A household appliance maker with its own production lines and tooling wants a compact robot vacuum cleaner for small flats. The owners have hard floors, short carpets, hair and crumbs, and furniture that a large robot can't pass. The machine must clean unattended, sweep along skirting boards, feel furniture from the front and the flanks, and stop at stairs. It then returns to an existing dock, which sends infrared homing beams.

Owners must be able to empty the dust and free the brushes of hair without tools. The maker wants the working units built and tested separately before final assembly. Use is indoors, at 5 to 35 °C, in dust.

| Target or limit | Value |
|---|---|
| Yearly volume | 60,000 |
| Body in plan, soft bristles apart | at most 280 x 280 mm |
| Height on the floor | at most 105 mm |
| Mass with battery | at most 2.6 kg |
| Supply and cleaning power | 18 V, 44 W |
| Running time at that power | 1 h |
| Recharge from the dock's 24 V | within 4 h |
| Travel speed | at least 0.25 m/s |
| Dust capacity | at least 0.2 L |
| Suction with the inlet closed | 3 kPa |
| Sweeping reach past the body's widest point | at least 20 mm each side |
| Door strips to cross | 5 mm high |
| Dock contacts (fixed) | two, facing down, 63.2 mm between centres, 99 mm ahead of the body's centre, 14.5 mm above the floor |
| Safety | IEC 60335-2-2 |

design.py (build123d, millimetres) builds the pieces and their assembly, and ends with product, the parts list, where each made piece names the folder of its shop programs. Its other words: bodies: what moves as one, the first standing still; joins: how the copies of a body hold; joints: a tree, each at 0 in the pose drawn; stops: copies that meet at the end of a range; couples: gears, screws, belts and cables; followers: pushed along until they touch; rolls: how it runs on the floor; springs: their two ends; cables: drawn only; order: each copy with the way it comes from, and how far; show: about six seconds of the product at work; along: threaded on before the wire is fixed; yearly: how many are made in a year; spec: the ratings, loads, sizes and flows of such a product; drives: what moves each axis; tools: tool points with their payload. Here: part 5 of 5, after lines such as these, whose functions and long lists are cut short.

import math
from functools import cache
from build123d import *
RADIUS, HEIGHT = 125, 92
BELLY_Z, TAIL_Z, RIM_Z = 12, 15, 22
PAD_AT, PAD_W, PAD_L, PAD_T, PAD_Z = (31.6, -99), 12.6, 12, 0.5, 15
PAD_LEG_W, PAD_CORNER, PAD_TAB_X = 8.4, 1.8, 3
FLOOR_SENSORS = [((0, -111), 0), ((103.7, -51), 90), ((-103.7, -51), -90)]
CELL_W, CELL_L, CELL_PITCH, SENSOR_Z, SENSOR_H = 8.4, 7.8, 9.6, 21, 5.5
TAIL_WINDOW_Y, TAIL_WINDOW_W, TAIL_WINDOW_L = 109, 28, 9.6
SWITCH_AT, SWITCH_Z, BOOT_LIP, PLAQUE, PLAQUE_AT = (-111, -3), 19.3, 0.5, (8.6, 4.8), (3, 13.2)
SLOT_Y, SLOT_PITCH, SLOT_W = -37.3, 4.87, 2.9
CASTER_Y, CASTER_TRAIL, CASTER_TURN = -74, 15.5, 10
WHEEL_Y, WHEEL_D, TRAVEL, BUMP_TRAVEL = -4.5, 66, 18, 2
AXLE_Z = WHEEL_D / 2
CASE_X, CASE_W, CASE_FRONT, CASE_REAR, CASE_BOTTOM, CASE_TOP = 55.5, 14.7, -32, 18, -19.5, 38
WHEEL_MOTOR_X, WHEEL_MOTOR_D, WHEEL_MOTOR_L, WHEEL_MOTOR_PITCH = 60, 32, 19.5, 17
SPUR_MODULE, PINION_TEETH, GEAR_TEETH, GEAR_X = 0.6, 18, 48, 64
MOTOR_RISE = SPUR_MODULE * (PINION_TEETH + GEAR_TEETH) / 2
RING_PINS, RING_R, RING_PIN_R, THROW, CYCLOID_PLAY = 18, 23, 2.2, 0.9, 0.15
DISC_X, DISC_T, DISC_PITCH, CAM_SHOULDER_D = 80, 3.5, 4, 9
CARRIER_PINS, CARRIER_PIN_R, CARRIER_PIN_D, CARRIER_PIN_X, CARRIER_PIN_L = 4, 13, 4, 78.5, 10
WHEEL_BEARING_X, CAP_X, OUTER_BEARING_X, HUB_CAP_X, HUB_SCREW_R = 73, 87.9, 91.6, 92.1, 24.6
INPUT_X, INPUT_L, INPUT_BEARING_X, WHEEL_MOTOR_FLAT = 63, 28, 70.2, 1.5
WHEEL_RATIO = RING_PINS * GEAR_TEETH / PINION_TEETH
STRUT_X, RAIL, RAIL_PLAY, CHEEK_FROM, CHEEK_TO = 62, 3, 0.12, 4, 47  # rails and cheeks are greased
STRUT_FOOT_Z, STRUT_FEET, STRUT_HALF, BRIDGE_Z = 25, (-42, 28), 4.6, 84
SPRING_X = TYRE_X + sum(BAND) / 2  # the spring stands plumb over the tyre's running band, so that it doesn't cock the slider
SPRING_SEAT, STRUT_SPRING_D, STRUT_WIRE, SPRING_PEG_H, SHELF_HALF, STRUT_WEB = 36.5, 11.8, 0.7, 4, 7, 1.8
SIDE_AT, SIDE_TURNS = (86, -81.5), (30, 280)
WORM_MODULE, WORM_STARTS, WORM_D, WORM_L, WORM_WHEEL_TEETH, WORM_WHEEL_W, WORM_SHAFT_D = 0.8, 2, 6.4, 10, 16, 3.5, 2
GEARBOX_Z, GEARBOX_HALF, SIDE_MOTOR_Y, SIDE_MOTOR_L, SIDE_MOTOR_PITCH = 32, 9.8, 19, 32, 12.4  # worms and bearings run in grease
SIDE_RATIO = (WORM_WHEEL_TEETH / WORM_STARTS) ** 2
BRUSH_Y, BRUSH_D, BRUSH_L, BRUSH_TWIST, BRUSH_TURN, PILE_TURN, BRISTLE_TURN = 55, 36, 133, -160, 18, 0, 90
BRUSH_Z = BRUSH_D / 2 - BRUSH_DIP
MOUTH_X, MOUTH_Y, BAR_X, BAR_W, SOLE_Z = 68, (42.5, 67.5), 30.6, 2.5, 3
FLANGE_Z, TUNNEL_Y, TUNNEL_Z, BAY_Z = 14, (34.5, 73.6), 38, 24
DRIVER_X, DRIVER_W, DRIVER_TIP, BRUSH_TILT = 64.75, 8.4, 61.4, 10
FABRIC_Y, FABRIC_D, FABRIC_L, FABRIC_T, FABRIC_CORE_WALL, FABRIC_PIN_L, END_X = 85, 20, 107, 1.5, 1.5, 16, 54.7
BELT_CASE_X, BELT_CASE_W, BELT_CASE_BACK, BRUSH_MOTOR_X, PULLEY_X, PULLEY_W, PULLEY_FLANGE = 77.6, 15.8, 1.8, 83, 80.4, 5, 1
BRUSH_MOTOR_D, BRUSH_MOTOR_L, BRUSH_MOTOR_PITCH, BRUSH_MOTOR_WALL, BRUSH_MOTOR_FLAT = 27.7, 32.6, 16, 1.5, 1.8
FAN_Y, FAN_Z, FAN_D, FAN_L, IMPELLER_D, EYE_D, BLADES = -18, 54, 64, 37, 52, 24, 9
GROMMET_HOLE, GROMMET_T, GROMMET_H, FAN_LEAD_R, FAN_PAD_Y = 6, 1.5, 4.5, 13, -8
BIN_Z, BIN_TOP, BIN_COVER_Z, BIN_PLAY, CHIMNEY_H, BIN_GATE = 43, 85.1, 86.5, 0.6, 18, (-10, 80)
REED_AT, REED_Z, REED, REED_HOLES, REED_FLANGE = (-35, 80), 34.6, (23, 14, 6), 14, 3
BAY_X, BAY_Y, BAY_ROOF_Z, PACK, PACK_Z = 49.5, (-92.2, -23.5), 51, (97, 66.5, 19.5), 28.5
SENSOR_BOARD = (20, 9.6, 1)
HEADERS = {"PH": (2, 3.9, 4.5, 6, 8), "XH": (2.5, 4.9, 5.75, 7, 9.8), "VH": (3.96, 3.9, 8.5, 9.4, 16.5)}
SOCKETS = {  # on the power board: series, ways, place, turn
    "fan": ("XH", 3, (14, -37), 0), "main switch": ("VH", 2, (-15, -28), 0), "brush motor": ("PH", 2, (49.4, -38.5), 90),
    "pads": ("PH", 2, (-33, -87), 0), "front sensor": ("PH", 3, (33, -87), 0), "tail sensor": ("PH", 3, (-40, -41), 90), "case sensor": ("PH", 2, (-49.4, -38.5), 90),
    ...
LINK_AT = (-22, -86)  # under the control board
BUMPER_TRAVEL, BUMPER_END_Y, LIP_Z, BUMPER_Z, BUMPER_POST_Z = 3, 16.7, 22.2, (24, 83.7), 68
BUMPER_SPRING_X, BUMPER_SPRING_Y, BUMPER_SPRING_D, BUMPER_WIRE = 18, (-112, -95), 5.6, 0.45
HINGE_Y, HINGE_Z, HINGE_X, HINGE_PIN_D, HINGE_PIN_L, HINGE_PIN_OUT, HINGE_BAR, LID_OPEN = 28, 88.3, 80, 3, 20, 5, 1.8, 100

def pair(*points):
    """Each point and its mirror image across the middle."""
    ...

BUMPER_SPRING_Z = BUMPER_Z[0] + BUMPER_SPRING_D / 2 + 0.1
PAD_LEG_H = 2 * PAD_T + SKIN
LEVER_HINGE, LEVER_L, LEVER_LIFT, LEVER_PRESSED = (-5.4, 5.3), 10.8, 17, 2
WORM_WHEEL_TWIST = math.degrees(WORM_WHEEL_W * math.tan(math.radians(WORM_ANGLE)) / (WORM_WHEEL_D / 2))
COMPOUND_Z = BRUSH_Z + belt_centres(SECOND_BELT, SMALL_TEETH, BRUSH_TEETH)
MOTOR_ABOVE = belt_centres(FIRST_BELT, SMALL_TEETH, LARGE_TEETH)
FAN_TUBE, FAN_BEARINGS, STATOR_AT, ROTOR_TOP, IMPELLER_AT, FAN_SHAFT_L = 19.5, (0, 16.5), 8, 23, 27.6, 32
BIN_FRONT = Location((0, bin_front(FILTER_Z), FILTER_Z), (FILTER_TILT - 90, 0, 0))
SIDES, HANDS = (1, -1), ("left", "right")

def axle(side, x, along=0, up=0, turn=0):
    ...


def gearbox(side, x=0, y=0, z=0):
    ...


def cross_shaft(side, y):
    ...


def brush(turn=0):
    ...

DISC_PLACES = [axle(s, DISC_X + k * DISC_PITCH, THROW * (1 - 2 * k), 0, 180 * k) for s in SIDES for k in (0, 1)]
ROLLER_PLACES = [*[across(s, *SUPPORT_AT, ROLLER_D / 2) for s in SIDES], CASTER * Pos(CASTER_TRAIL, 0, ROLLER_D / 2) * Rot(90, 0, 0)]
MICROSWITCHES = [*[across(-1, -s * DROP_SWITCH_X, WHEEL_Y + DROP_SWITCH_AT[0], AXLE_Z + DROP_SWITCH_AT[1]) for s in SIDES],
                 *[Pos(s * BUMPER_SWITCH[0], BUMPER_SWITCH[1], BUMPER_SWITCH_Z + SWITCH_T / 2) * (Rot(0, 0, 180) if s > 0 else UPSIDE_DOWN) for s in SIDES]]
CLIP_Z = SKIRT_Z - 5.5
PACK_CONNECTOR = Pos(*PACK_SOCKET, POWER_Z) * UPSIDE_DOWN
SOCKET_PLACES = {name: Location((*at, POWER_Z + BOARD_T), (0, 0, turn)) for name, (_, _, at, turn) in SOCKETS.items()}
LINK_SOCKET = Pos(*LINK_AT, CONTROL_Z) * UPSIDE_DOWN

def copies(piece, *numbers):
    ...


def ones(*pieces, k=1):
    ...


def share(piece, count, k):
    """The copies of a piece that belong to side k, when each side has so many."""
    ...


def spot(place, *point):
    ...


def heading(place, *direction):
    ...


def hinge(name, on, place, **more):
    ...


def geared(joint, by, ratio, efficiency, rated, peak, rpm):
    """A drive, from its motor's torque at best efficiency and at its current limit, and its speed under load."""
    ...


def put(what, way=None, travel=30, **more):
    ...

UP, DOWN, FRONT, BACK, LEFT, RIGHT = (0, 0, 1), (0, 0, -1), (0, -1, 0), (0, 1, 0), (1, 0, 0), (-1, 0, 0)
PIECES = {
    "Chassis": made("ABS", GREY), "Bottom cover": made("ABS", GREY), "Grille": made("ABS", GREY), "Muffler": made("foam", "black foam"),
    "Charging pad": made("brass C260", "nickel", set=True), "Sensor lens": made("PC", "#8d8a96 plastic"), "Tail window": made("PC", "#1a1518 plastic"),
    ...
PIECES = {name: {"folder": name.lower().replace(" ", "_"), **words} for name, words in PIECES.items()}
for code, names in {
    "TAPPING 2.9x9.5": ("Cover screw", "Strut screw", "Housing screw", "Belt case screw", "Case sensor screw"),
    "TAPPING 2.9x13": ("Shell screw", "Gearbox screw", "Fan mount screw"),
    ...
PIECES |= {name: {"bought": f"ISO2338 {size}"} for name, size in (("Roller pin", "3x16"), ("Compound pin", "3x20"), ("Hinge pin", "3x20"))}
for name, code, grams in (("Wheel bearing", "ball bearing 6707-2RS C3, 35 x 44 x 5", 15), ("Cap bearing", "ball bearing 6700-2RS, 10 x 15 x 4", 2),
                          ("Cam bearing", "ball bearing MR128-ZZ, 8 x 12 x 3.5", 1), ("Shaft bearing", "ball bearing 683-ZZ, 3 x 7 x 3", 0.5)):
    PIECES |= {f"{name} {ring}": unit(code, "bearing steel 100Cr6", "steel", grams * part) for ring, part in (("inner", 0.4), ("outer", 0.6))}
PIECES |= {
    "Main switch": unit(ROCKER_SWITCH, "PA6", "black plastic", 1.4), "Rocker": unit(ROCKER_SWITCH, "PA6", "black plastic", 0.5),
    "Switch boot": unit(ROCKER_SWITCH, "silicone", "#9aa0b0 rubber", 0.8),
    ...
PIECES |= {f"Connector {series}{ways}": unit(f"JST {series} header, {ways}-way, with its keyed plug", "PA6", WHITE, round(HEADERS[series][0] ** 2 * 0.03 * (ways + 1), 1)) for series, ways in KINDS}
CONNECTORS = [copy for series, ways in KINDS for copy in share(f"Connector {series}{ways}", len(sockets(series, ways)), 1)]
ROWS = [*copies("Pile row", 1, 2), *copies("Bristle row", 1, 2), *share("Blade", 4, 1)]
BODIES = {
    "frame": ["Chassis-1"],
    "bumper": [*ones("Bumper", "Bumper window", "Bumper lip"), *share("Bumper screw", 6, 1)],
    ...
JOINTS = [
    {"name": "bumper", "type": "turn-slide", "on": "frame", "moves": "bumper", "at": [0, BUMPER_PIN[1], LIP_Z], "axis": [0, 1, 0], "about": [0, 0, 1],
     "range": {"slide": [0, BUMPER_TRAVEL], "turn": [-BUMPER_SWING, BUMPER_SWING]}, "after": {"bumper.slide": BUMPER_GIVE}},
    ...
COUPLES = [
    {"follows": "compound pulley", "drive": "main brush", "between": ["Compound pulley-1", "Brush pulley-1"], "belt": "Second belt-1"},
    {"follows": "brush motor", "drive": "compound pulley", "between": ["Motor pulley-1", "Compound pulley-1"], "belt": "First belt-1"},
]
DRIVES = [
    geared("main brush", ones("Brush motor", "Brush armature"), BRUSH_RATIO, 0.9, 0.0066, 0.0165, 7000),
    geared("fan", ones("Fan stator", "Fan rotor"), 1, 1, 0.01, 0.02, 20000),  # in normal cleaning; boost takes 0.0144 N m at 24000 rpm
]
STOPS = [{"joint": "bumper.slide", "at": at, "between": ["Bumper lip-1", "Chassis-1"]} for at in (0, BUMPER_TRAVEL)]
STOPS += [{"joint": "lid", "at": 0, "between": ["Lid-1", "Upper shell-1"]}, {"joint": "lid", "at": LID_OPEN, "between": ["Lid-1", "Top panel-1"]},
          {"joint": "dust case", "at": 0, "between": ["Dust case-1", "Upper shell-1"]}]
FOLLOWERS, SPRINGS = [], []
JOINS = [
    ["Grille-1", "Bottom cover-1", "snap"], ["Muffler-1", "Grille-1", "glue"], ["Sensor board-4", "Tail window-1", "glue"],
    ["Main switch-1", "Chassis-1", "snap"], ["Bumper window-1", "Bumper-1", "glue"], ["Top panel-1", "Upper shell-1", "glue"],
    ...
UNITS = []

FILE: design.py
for k, (s, hand) in enumerate(zip(SIDES, HANDS), 1):
    one = lambda piece, k=k: f"{piece}-{k}"
    frame, case, carrier, box, box_lid = ones(*[f"{hand.title()} {piece}" for piece in ("strut frame", "gear case", "carrier", "gearbox", "gearbox lid")])
    slider, wheel, shaft, motor, sweeper, cross, side_drive = (f"{hand} {name}" for name in ("strut", "wheel", "eccentric", "wheel motor", "side brush", "cross shaft", "side motor"))
    discs, worms, tufts, pins = share("Cycloid disc", 2, k), share("Worm", 2, k), share("Tuft", 3, k), share("Carrier pin", CARRIER_PINS, k)
    shaft_in, shaft_out, cam_in, cam_out = (share(piece, 2, k) for piece in ("Shaft bearing inner", "Shaft bearing outer", "Cam bearing inner", "Cam bearing outer"))
    out, inward, stage = (s, 0, 0), (-s, 0, 0), s * WORM_WHEEL_TEETH / WORM_STARTS
    BODIES |= {
        slider: [case, carrier, *ones("Wheel motor", "Encoder", "Carrier cap", "Wheel bearing inner", "Cap bearing inner", "Snap ring", k=k), *shaft_out, *pins,
                 *share("Carrier screw", 3, k), *share("Cap screw", CARRIER_PINS, k), *share("Wheel motor screw", 2, k)],
        wheel: [*ones("Wheel hub", "Hub cap", "Tyre", "Wheel bearing outer", "Cap bearing outer", k=k), *share("Hub screw", 3, k)],
        shaft: [*ones("Input shaft", "Spur gear", "Eccentric", k=k), *shaft_in, *cam_in],
        f"{hand} inner disc": [discs[0], cam_out[0]], f"{hand} outer disc": [discs[1], cam_out[1]],
        motor: ones("Wheel armature", "Encoder magnet", "Pinion", k=k),
        sweeper: [*ones("Output wheel", "Side brush hub", "Spider", "Felt washer", k=k), *tufts],
        cross: [*ones("Cross shaft", "Worm wheel", k=k), worms[1]],
        side_drive: [one("Side armature"), worms[0]],
        f"{hand} support roller": ones("Roller hub", "Roller tread", k=k),
        f"{hand} drop switch": [one("Switch lever")], f"{hand} bumper switch": [f"Switch lever-{k + 2}"],
    }
    JOINTS += [
        {"name": slider, "type": "slide", "on": "frame", "moves": slider, "at": spot(axle(s, STRUT_X, s * (CASE_FRONT - 1), 20)), "axis": [0, 0, 1], "range": [-TRAVEL, BUMP_TRAVEL], "lifted": True},
        hinge(wheel, slider, axle(s, WHEEL_BEARING_X + 2.5)),
        hinge(shaft, slider, axle(s, INPUT_BEARING_X + 1.5)),
        *[hinge(f"{hand} {name} disc", shaft, DISC_PLACES[2 * k - 2 + j] * Pos(0, 0, DISC_T / 2)) for j, name in enumerate(("inner", "outer"))],
        hinge(motor, slider, axle(s, WHEEL_MOTOR_X, 0, MOTOR_RISE)),
        hinge(sweeper, "frame", gearbox(s)),
        hinge(cross, "frame", cross_shaft(s, 0)),
        hinge(side_drive, "frame", gearbox(s, 0, SIDE_MOTOR_Y, GEARBOX_HALF)),
        hinge(f"{hand} support roller", "frame", ROLLER_PLACES[k - 1]),
        hinge(f"{hand} drop switch", "frame", MICROSWITCHES[k - 1] * Pos(*LEVER_HINGE), range=[LEVER_PRESSED - LEVER_LIFT, 0]),
        hinge(f"{hand} bumper switch", "frame", MICROSWITCHES[k + 1] * Pos(*LEVER_HINGE), range=[LEVER_PRESSED - LEVER_LIFT, 0]),
    ]
    COUPLES += [
        {"follows": shaft, "drive": wheel, "ratio": RING_PINS, "between": [discs[0], one("Wheel hub")], "planet": True},
        *[{"follows": f"{hand} {name} disc", "drive": shaft, "ratio": -1, "between": [discs[j], one("Wheel hub")], "planet": True} for j, name in enumerate(("inner", "outer"))],
        {"follows": motor, "drive": shaft, "ratio": -GEAR_TEETH / PINION_TEETH, "between": [one("Pinion"), one("Spur gear")]},
        {"follows": cross, "drive": sweeper, "ratio": stage, "between": [worms[1], one("Output wheel")], "starts": WORM_STARTS},
        {"follows": side_drive, "drive": cross, "ratio": stage, "between": [worms[0], one("Worm wheel")], "starts": WORM_STARTS},
    ]
    DRIVES += [geared(wheel, ones("Wheel motor", "Wheel armature", k=k), WHEEL_RATIO, 0.8, 0.002, 0.009, 4900),
               geared(sweeper, ones("Side motor", "Side armature", k=k), SIDE_RATIO, 0.25, 0.002, 0.0039, 10200)]
    STOPS += [{"joint": slider, "at": BUMP_TRAVEL, "between": [case, frame]}, {"joint": slider, "at": -TRAVEL, "between": [case, "Chassis-1"]}]
    FOLLOWERS += [{"joint": f"{hand} drop switch", "between": [one("Switch lever"), case], "toward": 1},
                  {"joint": f"{hand} bumper switch", "between": [f"Switch lever-{k + 2}", "Bumper lip-1"], "toward": 1}]
    SPRINGS += [{"copy": one("Strut spring"), "from": [slider, [s * SPRING_X, WHEEL_Y, AXLE_Z + SPRING_SEAT]], "to": ["frame", [s * SPRING_X, WHEEL_Y, BRIDGE_Z]]},
                {"copy": one("Bumper spring"), "from": ["bumper", [s * BUMPER_SPRING_X, BUMPER_SPRING_Y[0], BUMPER_SPRING_Z]], "to": ["frame", [s * BUMPER_SPRING_X, BUMPER_SPRING_Y[1], BUMPER_SPRING_Z]]}]
    pressed = [("Pinion", "Wheel armature"), ("Spur gear", "Input shaft"), ("Eccentric", "Input shaft"), ("Wheel bearing outer", "Wheel hub"),
               ("Cap bearing outer", "Hub cap"), ("Cap bearing inner", "Carrier cap"), ("Worm wheel", "Cross shaft"), ("Brush bush", "Bearing block"), ("Fabric pin", "Fabric plug")]
    pressed = [*[(one(a), one(b)) for a, b in pressed], (one("Wheel bearing inner"), carrier), (shaft_out[0], carrier), (shaft_out[1], one("Carrier cap")),
               *[(ring, one("Input shaft")) for ring in shaft_in], *[(ring, one("Eccentric")) for ring in cam_in], *zip(cam_out, discs),
               (worms[0], one("Side armature")), (worms[1], one("Cross shaft"))]
    JOINS += [*[[a, b, "press"] for a, b in pressed], *[[one("Spider"), insert, "overmould"] for insert in (one("Side brush hub"), *tufts)],
              [one("Tyre"), one("Wheel hub"), "overmould"], [one("Charging pad"), "Chassis-1", "stake"], [one("Battery pad"), "Chassis-1", "glue"], [one("Side strip"), "Brush cover-1", "glue"],
              [one("Roller pin"), "Brush cover-1", "snap"], [one("Latch"), "Brush cover-1", "glue"], [one("Latch"), "Brush housing-1", "snap"],
              [one("Fabric plug"), "Fabric core-1", "glue"], [one("Side brush hub"), one("Output wheel"), "snap"], [one("Snap ring"), one("Carrier cap"), "snap"]]
    UNITS += [
        {"group": f"{hand} carrier", "steps": [put(carrier), put(pins, out), put([shaft_in[0], shaft_out[0]], inward), put(one("Input shaft"), out), put(one("Spur gear"), inward)]},
        {"group": f"{hand} discs", "steps": [put(one("Eccentric")), put([cam_in[0], cam_out[0]], inward), put(discs[0], inward), put([cam_in[1], cam_out[1]], out), put(discs[1], out)]},
        {"group": f"{hand} cap", "steps": [put(one("Carrier cap")), put([shaft_in[1], shaft_out[1]], inward)]},
        {"group": f"{hand} hub cap", "steps": [put(one("Hub cap")), put(ones("Cap bearing inner", "Cap bearing outer", k=k), out)]},
        {"group": f"{hand} wheel", "steps": [put(one("Wheel hub")), put(one("Tyre"), out)]},
        {"group": f"{hand} wheel unit", "steps": [
            put(case), put(ones("Wheel motor", "Wheel armature", "Encoder", "Encoder magnet", k=k), inward), put(share("Wheel motor screw", 2, k), out), put(one("Pinion"), out),
            put(f"@{hand} carrier", out), put(share("Carrier screw", 3, k), out), put(ones("Wheel bearing inner", "Wheel bearing outer", k=k), out), put(f"@{hand} wheel", out),
            put(f"@{hand} discs", out), put(f"@{hand} cap", out), put(share("Cap screw", CARRIER_PINS, k), out), put(f"@{hand} hub cap", out), put(share("Hub screw", 3, k), out),
            put(one("Snap ring"), out), put(one("Strut spring"), UP, 60), put(frame, UP, 80), put(ones("Microswitch", "Switch lever", k=k), inward, 6), put(one("Switch screw"), inward, 14)]},
        {"group": f"{hand} cross shaft", "steps": [put(one("Cross shaft")), put(worms[1], FRONT), put(one("Worm wheel"), BACK)]},
        # The worm is pressed on in the open, with the armature's rear end on an anvil; it turns into its wheel as the lid comes down.
        {"group": f"{hand} side motor", "steps": [put(box_lid), put(ones("Side motor", "Side armature", k=k), UP), put(share("Side motor screw", 2, k), DOWN), put(worms[0], DOWN)]},
        {"group": f"{hand} side drive", "steps": [
            put(box), put(f"@{hand} cross shaft", UP), put(one("Output wheel"), UP, lead=360 * WORM_WHEEL_W / WORM_WHEEL_TWIST, at=spot(gearbox(s))),
            put(f"@{hand} side motor", UP), put(one("Gearbox lid screw"), UP, 45)]},
        {"group": f"{hand} side brush", "steps": [put([one("Side brush hub"), *tufts]), put(one("Spider"), DOWN), put(one("Felt washer"), UP)]},
        {"group": f"{hand} block", "steps": [put(one("Bearing block")), put(one("Brush bush"), inward)]},
    ]

UNITS += [{"group": f"roller {k}", "steps": [put(f"Roller hub-{k}"), *[put(f"{piece}-{k}", heading(place, 0, 0, 1)) for piece in ("Roller tread", "Roller pin")]]} for k, place in enumerate(ROLLER_PLACES, 1)]
row_way = lambda turn: heading(brush(turn), 1, 0, 0)
UNITS += [
    {"group": "drive end", "steps": [put("Drive axle-1"), put("Brush pulley-1", LEFT), put("@left block", RIGHT), put("Brush driver-1", RIGHT),
                                     put("Second belt-1", in_place="wound"), put("Brush bush-3", LEFT)]},
    {"group": "head", "steps": [
        put("Brush housing-1"), put(["Throat seal-1", "Wire clip-2", "Case sensor-1"], UP), put(copies("Case sensor screw", 1, 2), UP),
        put("Belt case-1", UP), put(copies("Belt case screw", 1, 2), UP), put(ones("Brush motor", "Brush armature"), RIGHT, 40),
        put(copies("Brush motor screw", 1, 2), LEFT), put("@drive end", DOWN, 45), put("Compound pin-1", LEFT), put("Compound pulley-1", LEFT),
        put("Motor pulley-1", LEFT), put("First belt-1", in_place="wound"), put("Belt cover-1", LEFT), put(copies("Belt cover screw", 1, 2), LEFT)]},
    {"group": "main brush", "steps": [
        put("Brush core-1"), *[put(row, row_way(turn)) for row, turn in zip(ROWS, (0, 180, 90, 270, 45, 135, 225, 315))],
        put("Drive plug-1", LEFT), put("Idle plug-1", RIGHT), put("Idle axle-1", RIGHT), put("@right block", RIGHT)]},
    {"group": "fabric roller", "steps": [put("Fabric core-1"), put("Fabric sleeve-1", LEFT, 110),
                                         *[put(f"{piece}-{k}", way) for k, way in ((1, LEFT), (2, RIGHT)) for piece in ("Fabric plug", "Fabric pin", "Roller end")]]},
    {"group": "brush cover", "steps": [put("Brush cover-1"), put(copies("Latch", 1, 2), UP), put(copies("Side strip", 1, 2), DOWN), put("Rear strip-1", DOWN), put("@roller 1", DOWN), put("@roller 2", DOWN)]},
    # The front bearing is pressed onto the shaft in the open. The rear bearing, the rotor and the impeller follow with the shaft's front end on an anvil.
    {"group": "fan spindle", "steps": [put("Fan shaft-1"), put(ones("Shaft bearing inner", "Shaft bearing outer", k=5), FRONT)]},
    {"group": "fan", "steps": [
        put("Fan housing-1"), put("Fan grommet-3", FRONT), put("Wave washer-1", FRONT), put("@fan spindle", FRONT, 40),
        put(ones("Shaft bearing inner", "Shaft bearing outer", k=6), BACK), put("Fan stator-1", BACK, 40),
        put("Fan rotor-1", BACK, 40), put("Impeller-1", BACK), put("Fan inlet-1", BACK), put(copies("Fan screw", 1, 2), BACK),
        put(copies("Fan grommet", 1, 2), UP), put(copies("Mount sleeve", 1, 2), UP), put("Inlet seal-1", BACK)]},
    {"group": "bumper", "steps": [put("Bumper-1"), put("Bumper window-1", FRONT), put("Bumper lip-1", DOWN, 45), put(share("Bumper screw", 6, 1), DOWN, 50)]},
    {"group": "control board", "steps": [put("Control board-1"), put(copies("Key switch", 1, 2, 3), UP), put("Connector PH4-2", DOWN)]},
    {"group": "power board", "steps": [put("Power board-1"), put(CONNECTORS, UP), put("Pack connector-1", DOWN)]},
    {"group": "upper shell", "steps": [put("Upper shell-1"), put([*copies("Lid magnet", 3, 4), "Receiver window-1"], UP), put("Fan pad-1", DOWN)]},
    {"group": "lid", "steps": [put("Lid-1"), put(copies("Lid magnet", 1, 2), DOWN), put("Hinge pin-1", LEFT), put("Hinge pin-2", RIGHT)]},
    {"group": "bottom cover", "steps": [put("Bottom cover-1"), put("Grille-1", DOWN), put("Muffler-1", UP), put("Caster fork-1", DOWN), put("Caster stem-1", UP), put("@roller 3", DOWN)]},
    {"group": "dust cover", "steps": [put("Dust cover-1"), put("Cover gasket-1", DOWN)]},
    {"group": "filter", "steps": [put("Filter frame-1"), put("Filter-1", heading(BIN_FRONT, 0, 0, 1))]},
    {"group": "dust case", "steps": [put("Dust case-1"), put("Case magnet-1", DOWN), put("@filter", heading(BIN_FRONT, 0, 0, -1)), put("@dust cover", UP)]},
]
off_the_driver = [round(-10 * v, 3) for v in (math.cos(math.radians(BRUSH_TILT)), 0, math.sin(math.radians(BRUSH_TILT)))]
ORDER = [
    *UNITS, put("Chassis-1"), put(copies("Charging pad", 1, 2), DOWN), put([*copies("Sensor lens", 1, 2, 3), "Tail window-1"], UP),
    put("Light baffle-1", UP), put(share("Sensor board", 4, 1), UP),
    put(share("Sensor screw", 4, 1), UP), put(ones("Main switch", "Rocker", "Switch boot"), DOWN), *[put(ones("Microswitch", "Switch lever", k=k), UP) for k in (3, 4)],
    put(copies("Switch screw", 3, 4), UP), put(copies("Battery pad", 1, 2), DOWN, 45), put("@head", UP, 60), put(share("Housing screw", 4, 1), UP, 70),
    *[put(f"@{hand} wheel unit", UP, 80) for hand in HANDS], put(share("Strut screw", 4, 1), UP, 70),
    put(copies("Wheel arch", 1, 2), UP, 60), put(share("Arch screw", 4, 1), UP, 60), put("Wire clip-1", RIGHT),
    *[put(f"@{hand} side drive", UP, 60) for hand in HANDS], put(share("Gearbox screw", 4, 1), UP, 60),
    put("Outlet seal-1", UP, 70), put("@fan", UP, 80), put(copies("Fan mount screw", 1, 2), UP, 50),
    put("@bumper", UP, 80), put(copies("Bumper spring", 1, 2), UP, 60),
    put("@power board", UP, 40), put(share("Power board screw", 4, 1), UP), put("@control board", UP), put(share("Control board screw", 3, 1), UP),
    put("@upper shell", UP, 80), put(share("Shell screw", 4, 1), DOWN, 75), put("Keypad-1", UP), put("@dust case", UP, 55), put("@lid", UP), put("Top panel-1", UP),
    put("Battery-1", DOWN, 45), put("@bottom cover", DOWN), put(share("Cover screw", 4, 1), DOWN),
    put("@main brush", turn={"at": [DRIVER_X, BRUSH_Y, BRUSH_Z], "axis": [0, 1, 0], "angle": -BRUSH_TILT}, path=[off_the_driver, [0, 0, -45]]), put("@fabric roller", DOWN),
    put("@brush cover", (0, 1, -0.3), turn={"at": [0, 21.3, FLANGE_Z - 0.2], "axis": [1, 0, 0], "angle": -20}), *[put(f"@{hand} side brush", DOWN) for hand in HANDS],
]


# ---------------------------------------------------------------- cables

LANE_Z, HIGH_LANE_Z = 73, 83  # the leads run between the two boards, those of the main switch above both
COLOURS = ("red", "black", "yellow", "blue", "white", "green")


def cable(corners, colour, d=1.3, moving=(None, 0)):
    """A lead through corners that are rounded to three diameters and more; so many of its first points ride on a moving body."""
    corners = [Vector(corner) for corner in corners]
    points = [(corners[0], corners[1] - corners[0])]
    for before, corner, after in zip(corners, corners[1:], corners[2:]):
        come, go = corner - before, after - corner
        room = [run.length * (0.95 if end in (corners[0], corners[-1]) else 0.48) for run, end in ((come, before), (go, after))]
        back = min(4 * d * math.tan(math.radians(come.get_angle(go) / 2)), *room)
        points += [(corner - come.normalized() * back, come), (corner + go.normalized() * back, go)]
    points.append((corners[-1], corners[-1] - corners[-2]))
    body, count = moving
    return {"d": d, "finish": f"{colour} rubber",
            "through": [[body if k < count else "frame", [round(v, 2) for v in at], [round(v, 3) for v in way.normalized()]] for k, (at, way) in enumerate(points)]}


def into(socket, pin):
    """The last two corners of a lead, down into its plug; pin counts pitches from the plug's middle."""
    series = SOCKETS[socket][0]
    pitch, *_, mated = HEADERS[series]
    x, y, z = spot(SOCKET_PLACES[socket], pin * pitch, 0, mated - 1)
    return [(x, y, (HIGH_LANE_Z if series == "VH" else LANE_Z) + pin / 2), (x, y, z)]


def pins_of(socket):
    ways = SOCKETS[socket][1]
    return [(ways - 1) / 2 - k for k in range(ways)]


def loom(starts, corners, socket, d):
    """A lead for each way of a socket, each from its own terminal, side by side along the corners."""
    return [cable([*start, *[[v + pin * d * 0.8 for v in corner] for corner in corners], *into(socket, pin)], colour, d)
            for start, pin, colour in zip(starts, pins_of(socket), COLOURS)]


def rising(x, y, z, to):
    return [(x, y, z), (x, y, to)]


# Rails: pack 18 V (15 to 21), 2.5 A running, up to 4.1 A on boost and 5 A at most, through a 5 A fuse and the main switch, which cuts every drive, on the dock too;
#        3.3 V 0.3 A from a step-down converter for both controllers, the sensors and the encoders;
#        the dock's 24 V from the pads, which a BQ24650 turns into 0.9 A and 20.8 V for the pack. It runs on the dock alone, so it wakes a flat pack,
#        watches the pack's thermistor and ends the charge by its current. The controller sees the dock's voltage and the charger's state.
# Wheel motors (0.1 A, limited to 0.32 A): a DRV8871 each, two leads, and four for the encoder's supply and phases.
# Brush motor (0.43 A, limited to 0.92 A) and side motors (0.12 A, limited to 0.3 A): a DRV8870 each, two leads; the controller reads their shunts and stops a jammed brush.
#        The side motors' bridges drive one way, and the two motors are poled oppositely, so that both brushes sweep inward.
# Fan (1.5 A; on boost 2.6 A, and 3.1 A at 15 V): a sensorless MCT8316A inverter for 8 A peaks, which the controller sets up over I2C, three leads. It runs only while the case sensor (two leads) sees the dust case.
# There are no brakes: the bridges short the wheel motors.
# Floor sensors: three leads each; their lamps are pulsed, and daylight is subtracted. Drop and bumper switches: two leads each, from COM and NO, to the controller's inputs.
# The control board, with keys, gyro and three infrared receivers, hangs on a four-way serial link, pin 1 to pin 1.
TERMINAL_Z, SENSOR_PLUG_Z, BRUSH_MOTOR_Z = SWITCH_Z - BOOT_LIP + 16.5, SENSOR_Z + SENSOR_H + SENSOR_BOARD[2] + 3, COMPOUND_Z + MOTOR_ABOVE
PAD_LEG_X, PAD_LEG_Z, PACK_TOP = PAD_TAB_X + 1, PAD_Z - PAD_T + PAD_LEG_H, PACK_Z + PACK[2]
CABLES = [
    # The pack's leads lie in a loop, which lets it come out of its bay before it is unplugged.
    *[cable([(9 + 2 * pin, -39, PACK_TOP), (9 + 2 * pin, -47, z), (9 + 2 * pin, -67 - 2 * pin, z), (x, -67 - 2 * pin, z), (x, y, z)], colour, 1.6)
      for pin, colour in zip((-1, 0, 1), ("red", "yellow", "black")) for x, y, z in [spot(PACK_CONNECTOR, -pin * HEADERS["VH"][0], 15, HEADERS["VH"][2] / 2)]],
    *loom([[(1.1 * pin, y, FAN_Z + FAN_LEAD_R) for y in (FAN_Y + STATOR_AT - 2, FAN_Y - 7)] for pin in pins_of("fan")], [(SOCKETS["fan"][2][0], FAN_Y - 11, LANE_Z)], "fan", 1.1),
    *loom([rising(SWITCH_AT[0], SWITCH_AT[1] + y, TERMINAL_Z, 41 + y / 4) for y in (0, -5)],
          [(-107.5, -16, CLIP_Z), (-107.5, -44.5, CLIP_Z), (-96, -44.5, CLIP_Z), (-96, -44.5, 77), (-72, -51, 77), (-58, -51, HIGH_LANE_Z)], "main switch", 1.6),
    *loom([rising(BRUSH_MOTOR_X - BRUSH_MOTOR_L - 1.4, BRUSH_Y - way * BRUSH_MOTOR_D / 3, BRUSH_MOTOR_Z, 77 - 2 * way) for way in SIDES], [(49, 26, LANE_Z), (49, -28, LANE_Z)], "brush motor", 1.3),
    *loom([rising(x + PAD_LEG_X, y, PAD_LEG_Z, 46) for x, y in pair(PAD_AT)], [(-25, -111, 48), (-25, -111, LANE_Z)], "pads", 1.3),
    *loom([rising(pin, FLOOR_SENSORS[0][0][1], SENSOR_PLUG_Z, 41) for pin in pins_of("front sensor")], [(25, -111, 41), (25, -111, LANE_Z)], "front sensor", 0.8),
    *loom([rising(pin, TAIL_WINDOW_Y, SENSOR_PLUG_Z - 5, 34) for pin in pins_of("tail sensor")],
          [(0, 96, 33), (-56, 92, 30), (-79, 76, 29), (-79, 38, 29), (-76, 37, LANE_Z), (-76, 25, LANE_Z), (-43.5, 25, LANE_Z), (-43.5, -28, LANE_Z)], "tail sensor", 0.8),
    *loom([[(REED_AT[0] - REED[0] / 2 + out, REED_AT[1] + 7 + 2 * pin, REED_Z + 3) for out in (0.5, -7)] for pin in pins_of("case sensor")],
          [(-76.5, 74, 30), (-76.5, 40, 30), (-73, 39, LANE_Z + 3), (-73, 27, LANE_Z + 3), (-50, 27, LANE_Z + 2), (-50, -28, LANE_Z + 2)], "case sensor", 0.8),
    *loom([rising(*spot(LINK_SOCKET, -pin * HEADERS["PH"][0], 0, HEADERS["PH"][4] - 1), 64.5 + pin) for pin in pins_of("link")], [(LINK_AT[0], -75, 64), (LINK_AT[0], -75, LANE_Z)], "link", 0.8),
]
for k, (s, hand) in enumerate(zip(SIDES, HANDS)):
    encoder_x, encoder_z = s * (WHEEL_MOTOR_X - WHEEL_MOTOR_L - 2.4), AXLE_Z + MOTOR_RISE + 12.3
    sensor_x, sensor_y = FLOOR_SENSORS[1 + k][0]
    drop_terminals = [spot(MICROSWITCHES[k], x, -5, 0) for x in (-5.08, 0)]
    bump_terminals = [spot(MICROSWITCHES[k + 2], x, -5, 0) for x in (-5.08, 0)]
    for pin, colour in zip(pins_of(f"{hand} wheel"), COLOURS):
        loop_x = s * (35 + 0.8 * pin)  # slack for the strut
        loop = [(loop_x, -13, LANE_Z), (loop_x, -13, 56), (loop_x, -19.6, 56), (loop_x, -19.6, LANE_Z + pin / 2)]
        CABLES.append(cable([*rising(encoder_x, WHEEL_Y + pin, encoder_z, LANE_Z), *loop, *into(f"{hand} wheel", s * pin)], colour, 0.8, (f"{hand} strut", 5)))
    CABLES += [
        *loom([rising(sensor_x, sensor_y + s * pin, SENSOR_PLUG_Z, 48) for pin in pins_of(f"{hand} sensor")],
              [(s * 94, -48, 48), (s * 70, -48, 48), (s * 57, -57, 48), (s * 57, -57, LANE_Z)], f"{hand} sensor", 0.8),
        *loom([[(s * (SIDE_AT[0] - inward), SIDE_AT[1] + SIDE_MOTOR_Y + s * way * 6.8, GEARBOX_Z + GEARBOX_HALF + SIDE_MOTOR_L + 1.6) for inward in (0, 10)] for way in SIDES],
              [(s * 67, -79, 75)], f"{hand} side motor", 1.1),
        *loom([[(x, y, z), (x, y, z - 5)] for x, y, z in drop_terminals], [(s * 45, 15, 31.6), (s * 45, 15, LANE_Z - 1.6), (s * 47, -26, LANE_Z - 1.6)], f"{hand} drop switch", 1),
        *loom([[(x, y, z), (x, y + 7, z)] for x, y, z in bump_terminals], [(s * 59, -85.5, 45), (s * 59, -85.5, LANE_Z)], f"{hand} bumper switch", 1),
    ]

product = {
    "name": "Compact robot vacuum cleaner",
    "yearly": 60000,
    "pieces": PIECES, "bodies": BODIES, "joins": JOINS, "joints": JOINTS, "stops": STOPS, "couples": COUPLES, "followers": FOLLOWERS, "springs": SPRINGS, "drives": DRIVES,
    "rolls": {"along": [0, -1, 0], "wheels": [["left wheel", "Tyre-1"], ["right wheel", "Tyre-2"], ["left support roller", "Roller tread-1"], ["right support roller", "Roller tread-2"],
                                              ["fabric roller", "Fabric sleeve-1"]]},
    "tools": [{"on": "Dust case-1", "at": [0, FABRIC_Y, BIN_Z + 10], "payload_kg": 0.05}],
    "cables": CABLES,
    "order": ORDER,
    "show": [
        {"move": {"caster": 90 - CASTER_TURN}, "seconds": 0.4},
        {"move": {"roll": 250, "main brush": 2160, "fan": -7200, "left side brush": -720, "right side brush": 720, "caster roller": 1790}, "seconds": 2.5, "steady": True},
        {"move": {"bumper.slide": BUMPER_TRAVEL}, "seconds": 0.3},
        {"move": {"roll": 120, "bumper.slide": 0, "main brush": 3240, "fan": -10800, "left side brush": -1080, "right side brush": 1080, "caster roller": 860}, "seconds": 1.2, "steady": True},
        {"move": {"lid": LID_OPEN}, "seconds": 0.8},
        {"move": {"dust case": 50}, "seconds": 0.8},
    ],
    "spec": {"size": [None, None, HEIGHT], "grams": 2300, "volts": 18, "watts": 44, "run_hours": 1,
             "flows": [{"of": "air", "bar": 0.03, "in": [0, MOUTH_Y[0] + 1, SOLE_Z + 1], "out": [14, SLOT_Y + 4 * SLOT_PITCH, BELLY_Z + 0.8]}]},
}
